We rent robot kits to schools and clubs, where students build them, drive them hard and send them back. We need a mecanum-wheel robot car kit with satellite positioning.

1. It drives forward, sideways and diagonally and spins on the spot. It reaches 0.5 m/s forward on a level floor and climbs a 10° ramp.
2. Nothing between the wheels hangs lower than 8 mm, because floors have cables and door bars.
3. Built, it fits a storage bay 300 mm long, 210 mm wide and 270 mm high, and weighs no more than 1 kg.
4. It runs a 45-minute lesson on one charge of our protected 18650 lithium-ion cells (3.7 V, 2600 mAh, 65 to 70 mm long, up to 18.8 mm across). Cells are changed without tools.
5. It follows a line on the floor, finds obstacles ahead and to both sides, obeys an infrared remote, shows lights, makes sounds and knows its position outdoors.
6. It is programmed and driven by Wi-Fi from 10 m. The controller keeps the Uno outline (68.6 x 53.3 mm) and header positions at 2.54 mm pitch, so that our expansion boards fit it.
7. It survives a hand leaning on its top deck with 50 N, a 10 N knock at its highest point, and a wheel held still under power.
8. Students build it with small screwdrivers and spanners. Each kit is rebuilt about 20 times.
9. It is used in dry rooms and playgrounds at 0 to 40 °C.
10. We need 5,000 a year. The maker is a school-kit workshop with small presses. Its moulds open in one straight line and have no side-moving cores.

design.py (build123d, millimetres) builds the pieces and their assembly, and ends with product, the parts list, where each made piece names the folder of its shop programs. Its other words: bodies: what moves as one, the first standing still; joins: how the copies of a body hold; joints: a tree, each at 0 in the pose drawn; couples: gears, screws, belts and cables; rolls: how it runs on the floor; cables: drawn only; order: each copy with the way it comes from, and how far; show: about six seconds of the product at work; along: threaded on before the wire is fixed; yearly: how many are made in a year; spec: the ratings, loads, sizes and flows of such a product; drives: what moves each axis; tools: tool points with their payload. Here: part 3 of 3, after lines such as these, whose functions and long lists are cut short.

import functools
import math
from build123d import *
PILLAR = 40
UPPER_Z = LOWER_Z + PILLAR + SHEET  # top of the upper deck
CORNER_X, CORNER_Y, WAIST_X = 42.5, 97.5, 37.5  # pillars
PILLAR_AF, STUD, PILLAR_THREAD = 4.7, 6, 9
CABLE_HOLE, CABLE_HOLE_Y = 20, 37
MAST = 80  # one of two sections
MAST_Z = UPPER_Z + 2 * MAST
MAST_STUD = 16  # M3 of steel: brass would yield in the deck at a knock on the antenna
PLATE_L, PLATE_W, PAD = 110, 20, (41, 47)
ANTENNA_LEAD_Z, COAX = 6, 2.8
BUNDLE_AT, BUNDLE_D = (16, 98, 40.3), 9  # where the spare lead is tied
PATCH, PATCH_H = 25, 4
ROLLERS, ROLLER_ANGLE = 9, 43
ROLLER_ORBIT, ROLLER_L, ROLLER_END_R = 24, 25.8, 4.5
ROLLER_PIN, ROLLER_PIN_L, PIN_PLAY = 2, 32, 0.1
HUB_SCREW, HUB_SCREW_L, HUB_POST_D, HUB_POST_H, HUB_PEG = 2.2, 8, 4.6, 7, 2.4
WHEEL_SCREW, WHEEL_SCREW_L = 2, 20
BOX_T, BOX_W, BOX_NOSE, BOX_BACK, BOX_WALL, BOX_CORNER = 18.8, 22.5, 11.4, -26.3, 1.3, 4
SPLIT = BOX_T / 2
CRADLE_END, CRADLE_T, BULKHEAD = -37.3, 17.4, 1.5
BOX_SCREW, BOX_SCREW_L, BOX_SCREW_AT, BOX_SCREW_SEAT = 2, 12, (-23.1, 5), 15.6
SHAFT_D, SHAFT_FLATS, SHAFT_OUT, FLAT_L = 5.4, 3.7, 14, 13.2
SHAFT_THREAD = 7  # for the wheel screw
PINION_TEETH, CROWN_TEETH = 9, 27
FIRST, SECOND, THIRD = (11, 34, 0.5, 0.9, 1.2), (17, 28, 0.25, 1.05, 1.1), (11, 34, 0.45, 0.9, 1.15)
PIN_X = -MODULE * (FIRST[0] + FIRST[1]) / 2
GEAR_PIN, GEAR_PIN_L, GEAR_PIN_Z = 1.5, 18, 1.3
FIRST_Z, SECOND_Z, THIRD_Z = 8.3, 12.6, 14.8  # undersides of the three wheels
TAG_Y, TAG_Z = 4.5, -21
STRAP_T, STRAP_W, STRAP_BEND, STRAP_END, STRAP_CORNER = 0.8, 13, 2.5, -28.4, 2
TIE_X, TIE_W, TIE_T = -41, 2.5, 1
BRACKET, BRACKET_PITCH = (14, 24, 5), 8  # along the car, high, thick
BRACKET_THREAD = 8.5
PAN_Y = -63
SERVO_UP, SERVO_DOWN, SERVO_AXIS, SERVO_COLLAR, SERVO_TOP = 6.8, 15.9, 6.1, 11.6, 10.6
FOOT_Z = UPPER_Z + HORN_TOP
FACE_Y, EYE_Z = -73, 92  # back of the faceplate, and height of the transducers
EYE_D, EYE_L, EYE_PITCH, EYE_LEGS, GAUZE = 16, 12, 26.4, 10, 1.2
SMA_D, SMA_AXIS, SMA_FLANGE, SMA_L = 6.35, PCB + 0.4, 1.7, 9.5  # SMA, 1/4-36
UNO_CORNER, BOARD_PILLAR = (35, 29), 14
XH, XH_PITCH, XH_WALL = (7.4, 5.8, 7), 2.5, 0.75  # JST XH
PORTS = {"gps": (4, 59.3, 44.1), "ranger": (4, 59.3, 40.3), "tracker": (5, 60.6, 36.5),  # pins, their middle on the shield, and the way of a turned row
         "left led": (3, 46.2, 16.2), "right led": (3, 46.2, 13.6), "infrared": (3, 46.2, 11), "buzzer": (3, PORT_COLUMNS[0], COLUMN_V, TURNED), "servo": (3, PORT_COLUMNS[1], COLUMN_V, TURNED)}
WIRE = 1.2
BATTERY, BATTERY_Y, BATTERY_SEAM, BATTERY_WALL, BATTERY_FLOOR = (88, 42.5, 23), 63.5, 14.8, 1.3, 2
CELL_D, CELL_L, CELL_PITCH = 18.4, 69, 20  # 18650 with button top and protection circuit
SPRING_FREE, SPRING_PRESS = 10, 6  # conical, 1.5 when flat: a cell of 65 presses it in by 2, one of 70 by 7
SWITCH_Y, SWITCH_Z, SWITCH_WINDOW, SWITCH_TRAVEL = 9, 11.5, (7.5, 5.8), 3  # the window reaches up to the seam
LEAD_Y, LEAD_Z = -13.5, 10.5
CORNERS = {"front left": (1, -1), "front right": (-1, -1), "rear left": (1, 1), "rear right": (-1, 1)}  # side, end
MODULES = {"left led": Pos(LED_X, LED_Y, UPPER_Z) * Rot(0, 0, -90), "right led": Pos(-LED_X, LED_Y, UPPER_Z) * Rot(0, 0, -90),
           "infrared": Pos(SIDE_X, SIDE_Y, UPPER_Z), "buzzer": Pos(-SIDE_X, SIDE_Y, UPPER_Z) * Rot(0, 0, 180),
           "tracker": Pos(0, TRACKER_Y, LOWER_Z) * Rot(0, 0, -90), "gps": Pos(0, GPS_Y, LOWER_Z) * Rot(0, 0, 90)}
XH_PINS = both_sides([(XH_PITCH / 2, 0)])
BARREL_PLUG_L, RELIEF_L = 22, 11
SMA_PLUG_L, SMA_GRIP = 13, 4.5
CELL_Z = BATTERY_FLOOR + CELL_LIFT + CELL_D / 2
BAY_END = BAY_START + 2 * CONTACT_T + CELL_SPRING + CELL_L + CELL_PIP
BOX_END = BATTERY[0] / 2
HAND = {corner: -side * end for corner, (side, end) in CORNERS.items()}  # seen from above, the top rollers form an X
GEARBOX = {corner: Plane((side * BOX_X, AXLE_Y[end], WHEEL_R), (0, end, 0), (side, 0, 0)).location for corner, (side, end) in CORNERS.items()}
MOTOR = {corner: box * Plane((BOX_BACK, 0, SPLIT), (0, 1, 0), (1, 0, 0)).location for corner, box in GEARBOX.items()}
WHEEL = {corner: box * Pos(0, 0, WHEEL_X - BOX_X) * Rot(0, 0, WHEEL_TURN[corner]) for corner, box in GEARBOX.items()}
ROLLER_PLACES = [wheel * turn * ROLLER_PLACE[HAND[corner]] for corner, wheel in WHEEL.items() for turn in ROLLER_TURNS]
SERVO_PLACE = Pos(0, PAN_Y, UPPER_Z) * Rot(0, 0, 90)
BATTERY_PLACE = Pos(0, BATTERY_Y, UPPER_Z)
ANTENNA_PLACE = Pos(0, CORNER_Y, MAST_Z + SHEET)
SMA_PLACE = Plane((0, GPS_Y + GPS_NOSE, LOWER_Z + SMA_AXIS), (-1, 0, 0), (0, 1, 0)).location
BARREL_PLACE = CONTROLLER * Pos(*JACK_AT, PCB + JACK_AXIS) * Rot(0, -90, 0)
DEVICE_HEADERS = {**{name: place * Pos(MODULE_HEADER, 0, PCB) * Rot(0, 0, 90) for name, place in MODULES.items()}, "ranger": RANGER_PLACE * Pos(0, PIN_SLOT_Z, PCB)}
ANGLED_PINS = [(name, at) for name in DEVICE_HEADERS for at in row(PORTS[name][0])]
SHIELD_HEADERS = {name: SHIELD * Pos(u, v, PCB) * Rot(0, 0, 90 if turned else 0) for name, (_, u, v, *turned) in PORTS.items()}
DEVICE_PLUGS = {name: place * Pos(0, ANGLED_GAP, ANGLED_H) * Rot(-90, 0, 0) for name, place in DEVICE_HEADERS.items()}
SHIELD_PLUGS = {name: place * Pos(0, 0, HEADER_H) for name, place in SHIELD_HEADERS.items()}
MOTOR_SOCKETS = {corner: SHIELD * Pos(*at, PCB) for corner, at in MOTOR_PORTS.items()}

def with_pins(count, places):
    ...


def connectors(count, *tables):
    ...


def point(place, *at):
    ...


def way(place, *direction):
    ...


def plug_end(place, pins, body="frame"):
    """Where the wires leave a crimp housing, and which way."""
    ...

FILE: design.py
def ribbon(colours, start, middle, end, d=WIRE):
    """Wires side by side from one end through the middle points to the other, where they fan out to their pins."""
    centre = [sum(start[1], Vector()) / len(colours), *map(Vector, middle), sum(end[1], Vector()) / len(colours)]
    heading = [start[2], *[((b - a).normalized() + (c - b).normalized()).normalized() for a, b, c in zip(centre, centre[1:], centre[2:])], -end[2]]
    flat = [(start[1][-1] - start[1][0]).normalized() if len(colours) > 1 else start[2].cross(Vector(1, 1, 1))]
    for ahead in heading[1:]:
        flat.append((flat[-1] - ahead * flat[-1].dot(ahead)).normalized())
    last = end[1][-1] - end[1][0]
    twist = math.degrees(math.atan2(flat[-1].cross(last).dot(heading[-1]), flat[-1].dot(last)))
    flat = [f.rotate(Axis((0, 0, 0), h), twist * k / (len(centre) - 1)) for k, (f, h) in enumerate(zip(flat, heading))]
    wires = []
    for k, colour in enumerate(colours):
        spots = [start[1][k], *[c + f * (k - (len(colours) - 1) / 2) * (d + 0.05) for c, f in zip(centre[1:-1], flat[1:-1])], end[1][k]]
        bodies = [start[0], *["frame"] * len(middle), end[0]]
        wires.append({"d": d, "finish": f"{colour} plastic", "through": [[body, [round(v, 2) for v in spot], [round(v, 3) for v in ahead]] for body, spot, ahead in zip(bodies, spots, heading)]})
    return wires

def under_deck(x):
    """From the front opening to the rear one."""
    return [(x, -33, 47), (x, 0, 48), (x, 26, 48), (x, 35, 58), (x, 35, 68)]


SIGNAL = ["blue", "red", "black"]  # signal, 5 V, ground
LEADS = {
    "left led": (SIGNAL, [(26.5, -62, 68), (20, -53, 72.5), (11, -45, 70), (6, -41, 59), *under_deck(6), (14, 37, 87), (27, 43, 104), (33, 42, 125), (21, 26, 144), (1, 13, 136), (-10, 12.8, 118)]),
    "right led": (SIGNAL, [(-26.5, -62, 68), (-20, -53, 72.5), (-11, -45, 70), (-6, -41, 59), *under_deck(-6), (-1, 35, 86), (11, 35, 107), (3, 27, 122), (-7, 19, 128), (-11.5, 15.6, 117)]),
    "infrared": (SIGNAL, [(6, -53, 70), (2, -49, 68), (2, -44, 58), *under_deck(2), (8, 37, 87), (18, 43, 104), (21, 38, 126), (11, 24, 144), (-7, 19, 135), (-11, 18, 118)]),
    "buzzer": (SIGNAL, [(-7, -52, 70), (-1, -48, 68), (-2, -44, 58), *under_deck(-2), (-16, 37, 86), (-31, 35, 103), (-39, 30, 120), (-29, 21, 133), (-22, 17, 126), (-21.4, 16.7, 113)]),
    "ranger": (["red", "blue", "white", "black"], [(-1, -66, 125), (-9, -52, 139), (-19, -26, 139), (-24, -12.5, 121)]),
    "gps": (["red", "blue", "white", "black"], [(0, 46, 24), (-5, 10, 26), (-5, -24, 29), (-4, -37.5, 42), (-4, -37.5, 62), (-1, -36, 80), (-1, -37, 103), (-8, -40, 123), (-19, -26, 128), (-24, -16, 116)]),
    "tracker": (["red", "black", "blue", "white", "grey"], [(0, -53, 24.5), (-1, -39, 31), (-1, -30, 44), (-1, -30, 62), (0, -30, 84), (-2, -22, 103), (-10, -11, 114), (-19, -8, 113)]),
}
SERVO_LEAD = [(1, -51, 48), (3, -41, 51), (3, -36.5, 61), (3.5, -35, 84), (1, -23, 107), (-8, -2, 120), (-18, 14, 119)]
MOTOR_LEADS = {
    "front left": [(28, -36, 30), (14, -35, 37), (6, -33, 49), (6, -33, 62), (10, -31, 82), (17, -21, 100), (22, -8, 108), (28, 0, 104)],
    "front right": [(-29, -36, 33), (-14, -35, 37), (-6, -33, 49), (-6, -33, 62), (3, -29, 81), (10, -21, 98), (17, -8, 107), (19.5, -0.5, 103)],
    "rear left": [(28, 39, 31), (12, 39, 35), (4, 39, 49), (4, 39, 62), (12, 39, 84), (21, 30, 101), (27, 16, 107), (29.3, 9.5, 103)],
    "rear right": [(-28, 39, 31), (-13, 40, 37), (-4, 39, 49), (-4, 39, 62), (-3, 39, 84), (8, 29, 101), (17, 16, 107), (19.7, 9.5, 103)],
}
BATTERY_LEAD = [(53, 47, 71), (57, 35, 66), (54, 15, 58), (51, -8, 60), (51, -20, 54), (54, -15, 43), (60, 0, 44), (69, 14, 50), (76, 25, 66), (79, 22, 78)]
ANTENNA_LEAD = [
                (0, 121, 229), (1, 137, 225), (7, 143, 196), (22, 145, 166), (40, 141, 141), (58, 127, 121), (56, 112, 99), (48, 107, 74), (39, 107, 55), (28, 103, 45.5), (16, 100.2, 42.5),
                (1, 101, 44), (-17, 103, 50), (-31, 105, 42), (-28, 106, 28), (-14, 106, 25), (2, 103, 33), (16, 100.2, 38.1), (29, 96, 41), (39, 92, 44), (49, 79, 49), (41, 68, 52), (28, 71, 52), (22, 92, 44), (16, 95.8, 42.5),
                (4, 95, 43), (-15, 92, 52), (-27, 93, 43), (-24, 96, 31), (-11, 97, 28), (2, 96, 34), (16, 95.8, 38.1), (29, 102, 36), (30, 116, 34), (22, 133, 32), (10, 140, 25), (2, 135, 21)]
LEAD_HOLE = [point(BATTERY_PLACE, BOX_END - BATTERY_WALL, LEAD_Y + k * 0.85, LEAD_Z) for k in (-1, 1)]
SWITCH_PINS = [point(BATTERY_PLACE, BOX_END - BATTERY_WALL - 6, SWITCH_Y + y, SWITCH_Z) for y in (SWITCH_TRAVEL, 0)]  # joined at the end of its travel
POLES = [point(BATTERY_PLACE, BAY_END, k * CELL_PITCH / 2 + 3, CELL_Z + 4.4) for k in (1, -1)]


def wiring():
    wires = []
    for name, (colours, middle) in LEADS.items():
        pins = PORTS[name][0]
        wires += ribbon(colours, plug_end(DEVICE_PLUGS[name], pins, "head" if name == "ranger" else "frame"), middle, plug_end(SHIELD_PLUGS[name], pins))
    outlet = ("frame", [point(SERVO_PLACE, SERVO_AXIS, k * WIRE, 4 - SERVO_DOWN) for k in (-1, 0, 1)], Vector(0, 1, 0))
    wires += ribbon(["orange", "red", "brown"], outlet, SERVO_LEAD, plug_end(SHIELD_PLUGS["servo"], 3))
    for corner, middle in MOTOR_LEADS.items():
        tags, tied = [[point(MOTOR[corner], x, -(CRADLE_T + WIRE) / 2 - STRAP_T, z) for x in (TAG_Y, -TAG_Y)] for z in (TAG_Z, TIE_X + TIE_W / 2 - BOX_BACK)]
        along = way(MOTOR[corner], 0, 0, 1)  # from the tags the leads run under the tie, which takes their pull
        pair = ribbon(["red", "black"], ("frame", tied, along), middle, ("frame", [point(MOTOR_SOCKETS[corner], *at, XH[2] + 0.5) for at in XH_PINS], Vector(0, 0, 1)))
        for wire, tag in zip(pair, tags):
            wire["through"].insert(0, ["frame", list(tag), list(along)])
        wires += pair
    barrel = ("frame", [point(BARREL_PLACE, 0, k * 0.85, BARREL_PLUG_L + RELIEF_L) for k in (-1, 1)], Vector(1, 0, 0))
    twin = ribbon(["black", "black"], ("frame", LEAD_HOLE, Vector(1, 0, 0)), BATTERY_LEAD, barrel, 1.6)
    twin[0]["through"].insert(0, ["frame", list(POLES[1]), [1, 0, 0]])
    twin[1]["through"].insert(0, ["frame", list(SWITCH_PINS[1]), [0, -1, 0]])
    link = {"d": WIRE, "finish": "red plastic", "through": [["frame", list(POLES[0]), [1, 0, 0]], ["frame", list(SWITCH_PINS[0]), [0.5, -0.5, -0.7]]]}
    feed = ("frame", [point(ANTENNA_PLACE, 0, PATCH / 2 + 2.5, ANTENNA_LEAD_Z)], Vector(0, 1, 0))
    coax = ribbon(["black"], feed, ANTENNA_LEAD, ("frame", [point(SMA_PLACE, 0, 0, SMA_L - SMA_GRIP + SMA_PLUG_L)], Vector(0, 1, 0)), COAX)
    turns = [Pos(BUNDLE_AT) * Rot(angle, 0, 0) * Pos(angle / 300 - 1.2, BUNDLE_D / 2 + 0.6, 0) for angle in range(0, 721, 60)]
    tie = {"d": 1.2, "finish": "black plastic", "through": [["frame", [round(v, 2) for v in at.position], [round(v, 3) for v in way(at, 0, 0, 1)]] for at in turns]}
    return [*wires, *twin, link, *coax, tie]


# ---------------------------------------------------------------- bodies, joints and order of assembly

def named(piece, count, batch=0):
    """The names of one batch of a piece's copies."""
    return [f"{piece}-{batch * count + k + 1}" for k in range(count)]


def connector(kind, name, *tables):
    """The copy of a header or plug that belongs to a lead; it stands in the last of the tables."""
    pins = PORTS[name][0]
    return f"{kind} {pins}-way-{len(connectors(pins, *tables[:-1])) + with_pins(pins, tables[-1]).index(name) + 1}"


def angled_pins(name):
    return [f"Angled pin-{k}" for k, (owner, _) in enumerate(ANGLED_PINS, 1) if owner == name]


def put(names, source=None, travel=30):
    names = [names] if isinstance(names, str) else names
    return {"put": names, "from": list(source), "travel": travel} if source else {"put": names}


ABOVE, BELOW = (0, 0, 1), (0, 0, -1)
BOARDS = {"left led": "LED board-1", "right led": "LED board-2", "infrared": "Infrared board-1", "buzzer": "Buzzer board-1", "tracker": "Tracker board-1", "gps": "GPS board-1", "ranger": "Ranger board-1"}
DEVICES = {"left led": ["LED-1"], "right led": ["LED-2"], "infrared": ["Infrared receiver-1"], "buzzer": ["Buzzer-1"], "tracker": named("Line sensor", 3), "gps": ["SMA jack-1"], "ranger": named("Transducer can", 2)}
STACK = ["10-way-1", "8-way-1", "8-way-2", "6-way-1"]
TRANSDUCERS = [[f"Transducer {part}-{k}" for part in ("can", "screen", "cone")] for k in (1, 2)]
STUDDED = {"rear pillar 1": ("Deck pillar-5", "Mast stud-1"), "rear pillar 2": ("Deck pillar-6", "Mast stud-2"),
           "lower mast 1": ("Mast section-1", "Mast stud-3"), "lower mast 2": ("Mast section-2", "Mast stud-4")}  # the workshop glues these studs in, so that students need no hexagon key
BATTERY_BOX = ["Battery case-1", "Link contact-1", "Plus contact-1", "Minus contact-1", "Switch body-1", "Switch slider-1"]

bodies = {"frame": ["Lower deck-1"], "switch": ["Switch slider-1"], "battery lid": ["Battery lid-1"],
          "head": ["Servo output-1", "Servo horn-1", "Spline screw-1", "Sensor bracket-1", "Ranger board-1", *named("Horn screw", 2), *named("Ranger screw", 4), *named("Ranger nut", 4),
                   *TRANSDUCERS[0], *TRANSDUCERS[1], connector("Angled header", "ranger", DEVICE_HEADERS), *angled_pins("ranger"),
                   connector("Plug", "ranger", SHIELD_PLUGS, DEVICE_PLUGS)]}
joints = [{"name": "pan", "type": "hinge", "on": "frame", "moves": "head", "at": [0, PAN_Y, FOOT_Z], "axis": [0, 0, 1], "range": [-90, 90]},
          {"name": "power", "type": "slide", "on": "frame", "moves": "switch", "at": [BOX_END, BATTERY_Y + SWITCH_Y, UPPER_Z + SWITCH_Z], "axis": [0, 1, 0], "range": [0, SWITCH_TRAVEL], "holds_by": ["Switch slider-1", "Switch body-1"]},
          {"name": "battery lid", "type": "slide", "on": "frame", "moves": "battery lid", "at": [0, BATTERY_Y, UPPER_Z + BATTERY_SEAM], "axis": [0, 0, 1], "range": [0, 3], "comes_out": True, "holds_by": ["Battery lid-1", "Battery case-1"]}]
drives = [{"joint": "pan", "by": ["Servo case-1", "Servo output-1"], "rated": 0.05, "peak": 0.16, "speed": 500}]
joins = [["Antenna base-1", "Antenna plate-1", "glue"], *[[disc, "Battery case-1", "glue"] for disc in named("Insulator", 4)],  # each by its own adhesive film, which isn't drawn
         ["ESP32 module-1", "Controller board-1", "solder"], ["Barrel jack-1", "Controller board-1", "solder"],
         ["Barrel plug-1", "Barrel jack-1", "press"],  # this, every other plug and the shield are gripped by contact springs and pull off by hand
         *[[stud, holder, "glue"] for holder, stud in STUDDED.values()],
         *[[cell, "Battery case-1", "snap"] for cell in named("Cell", 2)]]
couples, groups, treads = [], [], []

for k, (corner, (side, end)) in enumerate(CORNERS.items()):
    n, out, inward, toward_motor = k + 1, (side, 0, 0), (-side, 0, 0), (0, -end, 0)
    wheel, box = f"{corner} wheel", GEARBOX[corner]
    halves = named("Right-hand hub half" if HAND[corner] > 0 else "Left-hand hub half", 2, k // 2)
    cores, tyres, pins = [named(piece, ROLLERS, k) for piece in ("Roller core", "Roller tread", "Roller pin")]
    bodies[wheel] = [f"Output shaft-{n}", f"Output gear-{n}", f"Coupling-{n}", *halves, *pins, *named("Hub screw", 3, k), f"Hub cap-{n}", f"Wheel screw-{n}"]
    joints.append({"name": wheel, "type": "hinge", "on": "frame", "moves": wheel, "at": list(WHEEL[corner].position), "axis": list(out)})
    drives.append({"joint": wheel, "by": [f"Motor can-{n}", f"Motor rotor-{n}"], "rated": 0.02, "peak": 0.08, "speed": 1200})  # at 6 V, through 47.2 : 1
    driver, gear = wheel, f"Output gear-{n}"
    for stage, parts, at, axis, ratio in (("pin gear", [f"Pin gear-{n}"], (PIN_X, 0, THIRD_Z), out, THIRD[1] / THIRD[0]),
                                          ("idler", [f"Idler gear-{n}"], (0, 0, SECOND_Z), out, SECOND[1] / SECOND[0]),
                                          ("crown", [f"Crown gear-{n}"], (PIN_X, 0, FIRST_Z), out, FIRST[1] / FIRST[0]),
                                          ("rotor", [f"Motor pinion-{n}", f"Motor rotor-{n}"], (BOX_BACK, 0, SPLIT), (0, end, 0), CROWN_TEETH / PINION_TEETH)):
        name = f"{corner} {stage}"
        bodies[name] = parts
        joints.append({"name": name, "type": "hinge", "on": "frame", "moves": name, "at": list(point(box, *at)), "axis": list(axis)})
        couples.append({"follows": name, "drive": driver, "ratio": -ratio, "between": [parts[0], gear]})
        driver, gear = name, parts[0]
    rollers = []
    for j, (core, tyre, pin) in enumerate(zip(cores, tyres, pins)):
        name, place = f"{corner} roller {j + 1}", ROLLER_PLACES[k * ROLLERS + j]
        bodies[name] = [core, tyre]
        joints.append({"name": name, "type": "hinge", "on": wheel, "moves": name, "at": list(place.position), "axis": list(way(place, 0, 0, 1))})
        joins.append([tyre, core, "overmould"])
        groups.append({"group": name, "steps": [put(core), put(tyre, way(place, 0, 0, 1), ROLLER_L), put(pin, way(place, 0, 0, 1), ROLLER_PIN_L)]})  # the tread is moulded on, not slid on
        rollers.append(put(f"@{name}", way(place, 0, 0, -1), 40))
    treads.append([wheel, *tyres])
    joins += [[f"Output gear-{n}", f"Output shaft-{n}", "overmould"], [f"Motor pinion-{n}", f"Motor rotor-{n}", "press"], [f"Motor strap-{n}", f"Inner shell-{n}", "snap"], [f"Motor strap-{n}", f"Outer shell-{n}", "snap"],
              [f"Motor tie-{n}", f"Motor strap-{n}", "tie"], [f"Motor socket-{n}", "Shield board-1", "solder"], [f"Motor plug-{n}", f"Motor socket-{n}", "press"]]
    groups += [
        {"group": f"{corner} motor", "steps": [put([f"Motor can-{n}", f"Motor end cap-{n}", f"Motor rotor-{n}", *named("Motor magnet", 2, k), *named("Motor brush", 2, k)]),
                                               put(f"Motor pinion-{n}", (0, end, 0), 10)]},
        {"group": f"{corner} output", "steps": [put(f"Output shaft-{n}"), put(f"Output gear-{n}", inward, 20)]},  # the gear is moulded on, not slid on
        {"group": f"{corner} gearmotor", "steps": [
            put(f"Inner shell-{n}"), *[put(name, out, 40) for name in (f"Gear pin-{n}", f"Crown gear-{n}", f"@{corner} motor", f"Idler gear-{n}", f"Pin gear-{n}", f"@{corner} output", f"Outer shell-{n}")],
            put(named("Gearbox screw", 2, k), out), put(f"Motor strap-{n}", toward_motor), {"put": [f"Motor tie-{n}"], "in_place": "tied"},
            put(f"Motor bracket-{n}", inward), put(named("Motor screw", 2, k), out, 35), put(named("Motor nut", 2, k), inward, 10)]},
        {"group": wheel, "steps": [put(halves[1]), *rollers, put(halves[0], inward), put(named("Hub screw", 3, k), inward)]}]

for name, board in BOARDS.items():
    pins, plug, face = angled_pins(name), connector("Plug", name, SHIELD_PLUGS, DEVICE_PLUGS), way(DEVICE_HEADERS[name], 0, 0, 1)
    joins += [[part, board, "solder"] for part in (*pins, *DEVICES[name])] + [[plug, pin, "press"] for pin in pins]
    fitted = [put(unit, -face, 15) for unit in TRANSDUCERS] if name == "ranger" else [put(DEVICES[name], {"tracker": -face, "gps": (0, 1, 0)}.get(name, face), 15)]
    groups.append({"group": name, "steps": [put(board), put([connector("Angled header", name, DEVICE_HEADERS), *pins], face, 10), *fitted, put(plug, way(DEVICE_PLUGS[name], 0, 0, 1), 10)]})
for name in PORTS:
    joins += [[connector("Header", name, SHIELD_HEADERS), "Shield board-1", "solder"], [connector("Plug", name, SHIELD_PLUGS), connector("Header", name, SHIELD_HEADERS), "press"]]
for strip in STACK:
    joins += [[f"Socket {strip}", "Controller board-1", "solder"], [f"Header {strip}", "Shield board-1", "solder"], [f"Header {strip}", f"Socket {strip}", "press"]]


def bolt_on(module):
    k = list(MODULES).index(module)
    return [put(f"@{module}", ABOVE), put(named("Module screw", 2, k), ABOVE, 15), put(named("Module nut", 2, k), BELOW, 10)]


order = [
    *groups,
    *[{"group": name, "steps": [put(holder), put(stud, ABOVE, 10)]} for name, (holder, stud) in STUDDED.items()],
    {"group": "controller", "steps": [put("Controller board-1"), put(["ESP32 module-1", "Barrel jack-1", *[f"Socket {strip}" for strip in STACK]], ABOVE, 10)]},
    {"group": "shield", "steps": [put("Shield board-1"), put([f"Header {strip}" for strip in STACK], BELOW, 10), put(named("Motor socket", 4), ABOVE, 10),
                                  *[put(connector("Header", name, SHIELD_HEADERS), ABOVE, 15) for name in PORTS]]},
    {"group": "head", "steps": [put("Sensor bracket-1"), put("@ranger", (0, 1, 0)), put(named("Ranger screw", 4), (0, -1, 0), 15), put(named("Ranger nut", 4), (0, 1, 0), 10)]},
    {"group": "upper deck", "steps": [
        put("Upper deck-1"), put(named("Board pillar", 4), ABOVE, 10), put(named("Pillar nut", 4), BELOW, 10),
        *bolt_on("left led"), *bolt_on("right led"), put(BATTERY_BOX, ABOVE), put(named("Battery screw", 4), ABOVE), put(named("Battery nut", 4), BELOW, 10), put(named("Insulator", 4), ABOVE),
        *bolt_on("infrared"), *bolt_on("buzzer"),
        put(["Servo case-1", "Servo output-1"], ABOVE), put(named("Servo screw", 2), ABOVE, 15), put(named("Servo nut", 2), BELOW, 10),
        put("Servo horn-1", ABOVE, 10), put("Spline screw-1", ABOVE, 10), put("@head", ABOVE), put(named("Horn screw", 2), ABOVE, 10)]},
    put("Lower deck-1"), put(named("Deck pillar", 4), ABOVE, 10), *[put(f"@rear pillar {k}", ABOVE, 10) for k in (1, 2)], put(named("Lower deck screw", 6), BELOW, 12),
    *[put(f"@{corner} gearmotor", ABOVE, 50) for corner in CORNERS], put(named("Bracket screw", 8), BELOW, 12),
    *bolt_on("tracker"), *bolt_on("gps"),
    *[put(name, (side, 0, 0), 35) for n, (corner, (side, _)) in enumerate(CORNERS.items(), 1) for name in (f"Coupling-{n}", f"@{corner} wheel", f"Hub cap-{n}", f"Wheel screw-{n}")],
    put("@upper deck", ABOVE, 40), put(named("Upper deck screw", 4), ABOVE, 15), put("@controller", ABOVE), put(named("Controller screw", 3), ABOVE, 15), put("@shield", ABOVE),
    *[put(f"@lower mast {k}", ABOVE, 15) for k in (1, 2)], put(named("Mast section", 2, 1), ABOVE, 15),
    put("Antenna plate-1", ABOVE, 10), put(named("Mast screw", 2), ABOVE, 15), put(["Antenna base-1", "Antenna amplifier-1", "Antenna patch-1", "Antenna cover-1"], ABOVE, 10), put("SMA plug-1", (0, 1, 0), 10),
    *[put(connector("Plug", name, SHIELD_PLUGS), ABOVE, 20) for name in PORTS], put(named("Motor plug", 4), ABOVE, 15), put("Barrel plug-1", (1, 0, 0), 15),
    put(named("Cell", 2), ABOVE), put("Battery lid-1", ABOVE),
]


def made(name, material, finish, **more):
    return {name: {"folder": name.lower().replace(" ", "_").replace("-", "_"), "material": material, "finish": finish, **more}}


def bought(name, what, material, finish, grams, **more):
    return {name: {"bought": what, "material": material, "finish": finish, "grams": grams, **more}}


def standard(what, *names):
    return {name: {"bought": what} for name in names}


def m3(start, end, male=False, y=0):
    return {"male": male, "d": 3, "pitch": 0.5, "from": [0, y, start], "to": [0, y, end]}


def sma(start, end, male):
    return [{"male": male, "d": SMA_D, "pitch": 0.706, "from": [0, 0, start], "to": [0, 0, end]}]


DC_MOTOR = "brushed DC motor size 130, 3-6 V, 9600 rpm, 1 A stalled, shaft with a flat"
HOBBY_SERVO = "hobby servo micro 9 g, plastic gears, 180 deg, 0.16 N m, 5 V"
GPS_ANTENNA = "active GPS antenna 1575 MHz, 28 dB, 3.3 V, self-adhesive, with RG174 lead"
CELL_HOLDER = f"battery holder with lid and switch 2 x 18650, for cells 65 to 70 long, springs {SPRING_FREE} free, 7.4 V, 5 A"
ANGLED_HEADER = "snap-off pin header with blue bar, 2.54 pitch, pins bent over the bar, 3 A"
TRANSDUCER = "ultrasonic transducer 16 mm, 40 kHz"
YELLOW, PALE_YELLOW, BLACK, BLUE, ACRYLIC = "#fbc314 plastic", "#e6d63c plastic", "#1c1c1e plastic", "#1f6fd8 plastic", "#0c0c0e plastic"

# Supply rails
#   VIN 7.4 V (8.4 V full), 5 A: two protected 18650 cells, slide switch, twin lead and barrel jack, all for 5 A. The switch cuts all drives.
#     Drives: a resettable fuse that holds 3 A and is sure to trip at 5, then two 3 A pins of the stack. Four slipping wheels and the servo take 2.3 A, all five held 4 A.
#     Logic: 0.3 A through a 0.75 A fuse of its own, so the ESP32 runs on when the drives' fuse trips.
#   +5V, 0.7 A: a 2 A converter on the controller, or USB, for all modules.  3.3 V, 0.5 A: an AMS1117 behind it, for the ESP32.
#   DRIVE_5V, 0.7 A: a 2 A converter on the shield, for servo and shift register. Both converters hold 5 V down to 5.5 V from the cells.
#   MOTOR_6V, 4 A: a 5 A converter on the shield, so that no motor sees more than its 6 V.
# Motors: one bridge of two AO3401A and two AO3400A each (4 A); a motor takes 0.5 A with its wheel slipping and 1 A stalled.
#   A shunt and a latching comparator for each motor shut off its bridge when it takes more than 0.7 A for 2 s; stopping the drives by IO19 resets them.
#   IO23, IO18 and IO5 stream each wheel's direction and duty through the 74HCT595 to two TC4467 gate drivers; IO19 enables them. Red and black lead to an XH socket. No brakes or encoders.
# Servo: IO25, 3 wires.  Ranger: IO13 and IO14, 4 wires.  Line tracker: IO35, 36 and 39, 5 wires.  GPS: IO26 and IO27, 4 wires; it feeds the antenna through the coax.
# Infrared receiver: IO4.  Buzzer: IO33.  LEDs: IO2 and IO12.  3 wires each.  Every sensor answers at 3.3 V or less.
product = {
    "name": "Mecanum wheel robot car with GPS mast",
    "yearly": 5000,
    "pieces": {
        **made("Lower deck", "acrylic", ACRYLIC), **made("Upper deck", "acrylic", ACRYLIC), **made("Antenna plate", "acrylic", ACRYLIC), **made("Sensor bracket", "acrylic", ACRYLIC),
        **made("Mast section", "brass C360", "brass", threads=[m3(0, PILLAR_THREAD), m3(MAST, MAST - PILLAR_THREAD)]),
        **made("Motor bracket", "aluminium 6061-T6", "aluminium", threads=[m3(0, BRACKET_THREAD, y=side * BRACKET_PITCH / 2) for side in (-1, 1)]),
        **made("Inner shell", "ABS", PALE_YELLOW), **made("Outer shell", "ABS", PALE_YELLOW), **made("Motor strap", "PET", "clear", flexible=True),
        **made("Motor pinion", "acetal (POM)", "white plastic"), **made("Crown gear", "PA6", "white plastic"), **made("Idler gear", "acetal (POM)", "white plastic"),
        **made("Pin gear", "acetal (POM)", "white plastic"), **made("Output gear", "PA6", "white plastic"),
        **made("Output shaft", "steel", "zinc steel", threads=[{**m3(BOX_T + SHAFT_OUT, BOX_T + SHAFT_OUT - SHAFT_THREAD), "d": WHEEL_SCREW, "pitch": 0.4}]), **made("Coupling", "PA6", "#e8dccf plastic"),
        **made("Right-hand hub half", "ABS", YELLOW), **made("Left-hand hub half", "ABS", YELLOW), **made("Hub cap", "ABS", BLACK),
        **made("Roller core", "PP", BLACK), **made("Roller tread", "TPE", "black rubber"),
        **{name: piece for board in ("Controller", "Shield", "Ranger", "Tracker", "GPS", "LED", "Infrared", "Buzzer") for name, piece in made(f"{board} board", "FR4", "black").items()},
        **bought("Deck pillar", "hexagon standoff M3 x 40, female-female, 4.7 across flats, brass", "brass", "brass", 5.3, threads=[m3(0, PILLAR_THREAD), m3(PILLAR, PILLAR - PILLAR_THREAD)]),
        **bought("Board pillar", "male-female hexagon standoff M3 x 14 + 6, 4.7 across flats, brass", "brass", "brass", 2, threads=[m3(0, -STUD, True), m3(BOARD_PILLAR, BOARD_PILLAR - PILLAR_THREAD)]),
        **bought("Motor can", DC_MOTOR, "steel", "zinc steel", 5), **bought("Motor end cap", DC_MOTOR, "PA6", BLACK, 0.9), **bought("Motor rotor", DC_MOTOR, "steel", "steel", 6.5),
        **bought("Motor magnet", DC_MOTOR, "ferrite", "dark grey", 2.4), **bought("Motor brush", DC_MOTOR, "phosphor bronze", "copper", 0.07),
        **bought("Motor tie", "cable tie 2.5 x 100, nylon, 80 N", "PA6", "white plastic", 0.3, flexible=True),
        **bought("Servo case", HOBBY_SERVO, "PC", "#1c35b8 plastic", 8.4), **bought("Servo output", HOBBY_SERVO, "acetal (POM)", "white plastic", 0.2), **bought("Servo horn", HOBBY_SERVO, "acetal (POM)", "white plastic", 0.4),
        **bought("Antenna cover", GPS_ANTENNA, "ABS", BLACK, 4.3), **bought("Antenna base", GPS_ANTENNA, "ABS", BLACK, 2.1),
        **bought("Antenna amplifier", GPS_ANTENNA, "FR4", "green", 4), **bought("Antenna patch", GPS_ANTENNA, "ceramic", "#d9ad90 plastic", 10),
        **bought("Battery case", CELL_HOLDER, "ABS", BLACK, 13), **bought("Battery lid", CELL_HOLDER, "ABS", BLACK, 7.6),
        **bought("Link contact", CELL_HOLDER, "spring steel", "nickel", 1.4, flexible=True), **bought("Plus contact", CELL_HOLDER, "steel", "nickel", 0.4), **bought("Minus contact", CELL_HOLDER, "spring steel", "nickel", 0.7, flexible=True),
        **bought("Switch body", CELL_HOLDER, "steel", "nickel", 0.6), **bought("Switch slider", CELL_HOLDER, "PA6", BLACK, 0.05),
        **bought("Transducer can", TRANSDUCER, "aluminium", "aluminium", 1.8), **bought("Transducer screen", TRANSDUCER, "ABS", BLACK, 0.6), **bought("Transducer cone", TRANSDUCER, "aluminium", "steel", 0.06),
        **bought("ESP32 module", "ESP32-WROOM-32 Wi-Fi and Bluetooth module, 3.3 V", "FR4", "nickel", 2.3),
        **bought("Barrel jack", "DC barrel socket 5.5 x 2.1, for boards, 24 V 5 A", "PA6", BLACK, 1.6), **bought("Barrel plug", "moulded DC barrel plug 5.5 x 2.1, 5 A", "PVC", BLACK, 3.5),
        **bought("Motor socket", "JST XH socket, 2 pins, 3 A", "PA6", "white plastic", 0.25), **bought("Motor plug", "JST XH plug, 2 pins, 3 A", "PA6", "white plastic", 0.25),
        **bought("LED", "blue LED 5 mm, 20 mA", "epoxy", "#2a7cf0 plastic", 0.25), **bought("Buzzer", "passive buzzer 12 mm, 5 V 30 mA", "PA6", BLACK, 1.6),
        **bought("Infrared receiver", "infrared receiver 38 kHz, screened, 5 V", "steel", "nickel", 0.6), **bought("Line sensor", "reflex light sensor ITR20001", "PC", BLACK, 0.3),
        **bought("SMA jack", "SMA socket, edge mount, 50 ohm", "brass", "gold", 2.4, threads=sma(SMA_L, SMA_L - SMA_GRIP - 1, True)),
        **bought("SMA plug", "SMA crimp plug for RG174", "brass", "gold", 2.6, threads=sma(0, SMA_GRIP, False)),
        **{name: piece for pins in (3, 4, 5, 6, 8, 10) for name, piece in bought(f"Header {pins}-way", f"straight pin header with blue bar, {pins} pins at 2.54, 3 A", "PBT", BLUE, round(0.05 * pins, 2)).items()},
        **{name: piece for pins in (3, 4, 5) for name, piece in bought(f"Angled header {pins}-way", ANGLED_HEADER, "PBT", BLUE, round(0.02 * pins, 2)).items()},
        **bought("Angled pin", ANGLED_HEADER, "brass", "nickel", 0.05),
        **{name: piece for pins in (3, 4, 5) for name, piece in bought(f"Plug {pins}-way", f"crimp plug 1x{pins}, 2.54 mm pitch", "PBT", BLACK, round(0.13 * pins, 2)).items()},
        **{name: piece for pins in (6, 8, 10) for name, piece in bought(f"Socket {pins}-way", f"blue pin header socket, {pins} ways at 2.54, 8.5 high, 3 A", "PBT", BLUE, round(0.1 * pins, 2)).items()},
        **bought("Insulator", "self-adhesive insulating disc 8 x 0.25, polyester film", "PET", BLACK, 0.02),
        **bought("Cell", "protected lithium-ion cell 18650, button top, 3.7 V 2600 mAh, 5 A", "steel", "#2f62b8 plastic", 47),
        **standard(f"ISO2338 {GEAR_PIN}x{GEAR_PIN_L}", "Gear pin"), **standard(f"ISO2338 {ROLLER_PIN}x{ROLLER_PIN_L}", "Roller pin"),
        **standard("ISO7045 M3x10", "Lower deck screw", "Upper deck screw", "Mast screw", "Bracket screw", "Module screw", "Controller screw"),  # each has a nylon locking patch
        **standard(f"ISO4026 M3x{MAST_STUD}", "Mast stud"),  # the workshop glues its lower half in; its upper half has such a patch
        **standard("ISO7045 M3x30", "Motor screw"), **standard("ISO7045 M2x10", "Servo screw", "Ranger screw"), **bought("Battery screw", "countersunk screw M3 x 8, cross-recessed, steel", "steel", "zinc steel", 0.55, threads=[m3(-2, -8, True)]),
        **standard("ISO10511 M3", "Motor nut"), **standard("ISO4032 M3", "Module nut", "Battery nut", "Pillar nut"), **standard("ISO4032 M2", "Servo nut", "Ranger nut"),
        **standard(f"TAPPING {BOX_SCREW}x{BOX_SCREW_L}", "Gearbox screw"), **standard(f"TAPPING {HUB_SCREW}x{HUB_SCREW_L}", "Hub screw"),
        **standard(f"ISO7045 M{WHEEL_SCREW}x{WHEEL_SCREW_L}", "Wheel screw"),  # with a locking patch as well
        **standard("TAPPING 2x5", "Spline screw"), **standard("TAPPING 1.4x5", "Horn screw"),
    },
    "bodies": bodies,
    "joins": joins,
    "joints": joints,
    "couples": couples,
    "drives": drives,
    "tools": [{"on": "Sensor bracket-1", "at": [0, FACE_Y - EYE_L, EYE_Z], "payload_kg": 0}],  # the ranger; nothing is carried
    "rolls": {"along": [0, -1, 0], "wheels": treads},  # wheels turned against each other also move it sideways and diagonally, and spin it
    "cables": wiring(),
    "order": order,
    "show": [{"move": {"power": SWITCH_TRAVEL}, "seconds": 0.3}, {"move": {"roll": 250}, "seconds": 1.5}, {"move": {"pan": 80}, "seconds": 0.8}, {"move": {"pan": -80}, "seconds": 1.2}, {"move": {"pan": 0}, "seconds": 0.6},
             {"light": True, "seconds": 0.4}, {"move": {"roll": 0}, "seconds": 1.5}],
    "spec": {"grams": 880, "volts": 7.4,
             "loads": [{"joint": "front left wheel", "newton_metres": 0.08}, {"joint": "pan", "newton_metres": 0.16},  # stalled drives
                       {"on": "Upper deck-1", "newtons": 50, "way": [0, 0, -1], "at": [0, -CABLE_HOLE_Y + CABLE_HOLE, UPPER_Z]},  # a hand that leans on it; an estimate
                       {"on": "Antenna plate-1", "newtons": 10, "way": [0, 1, 0], "at": [0, CORNER_Y - PAD[1] / 2, MAST_Z]}]},  # a knock that tips the car; an estimate
}
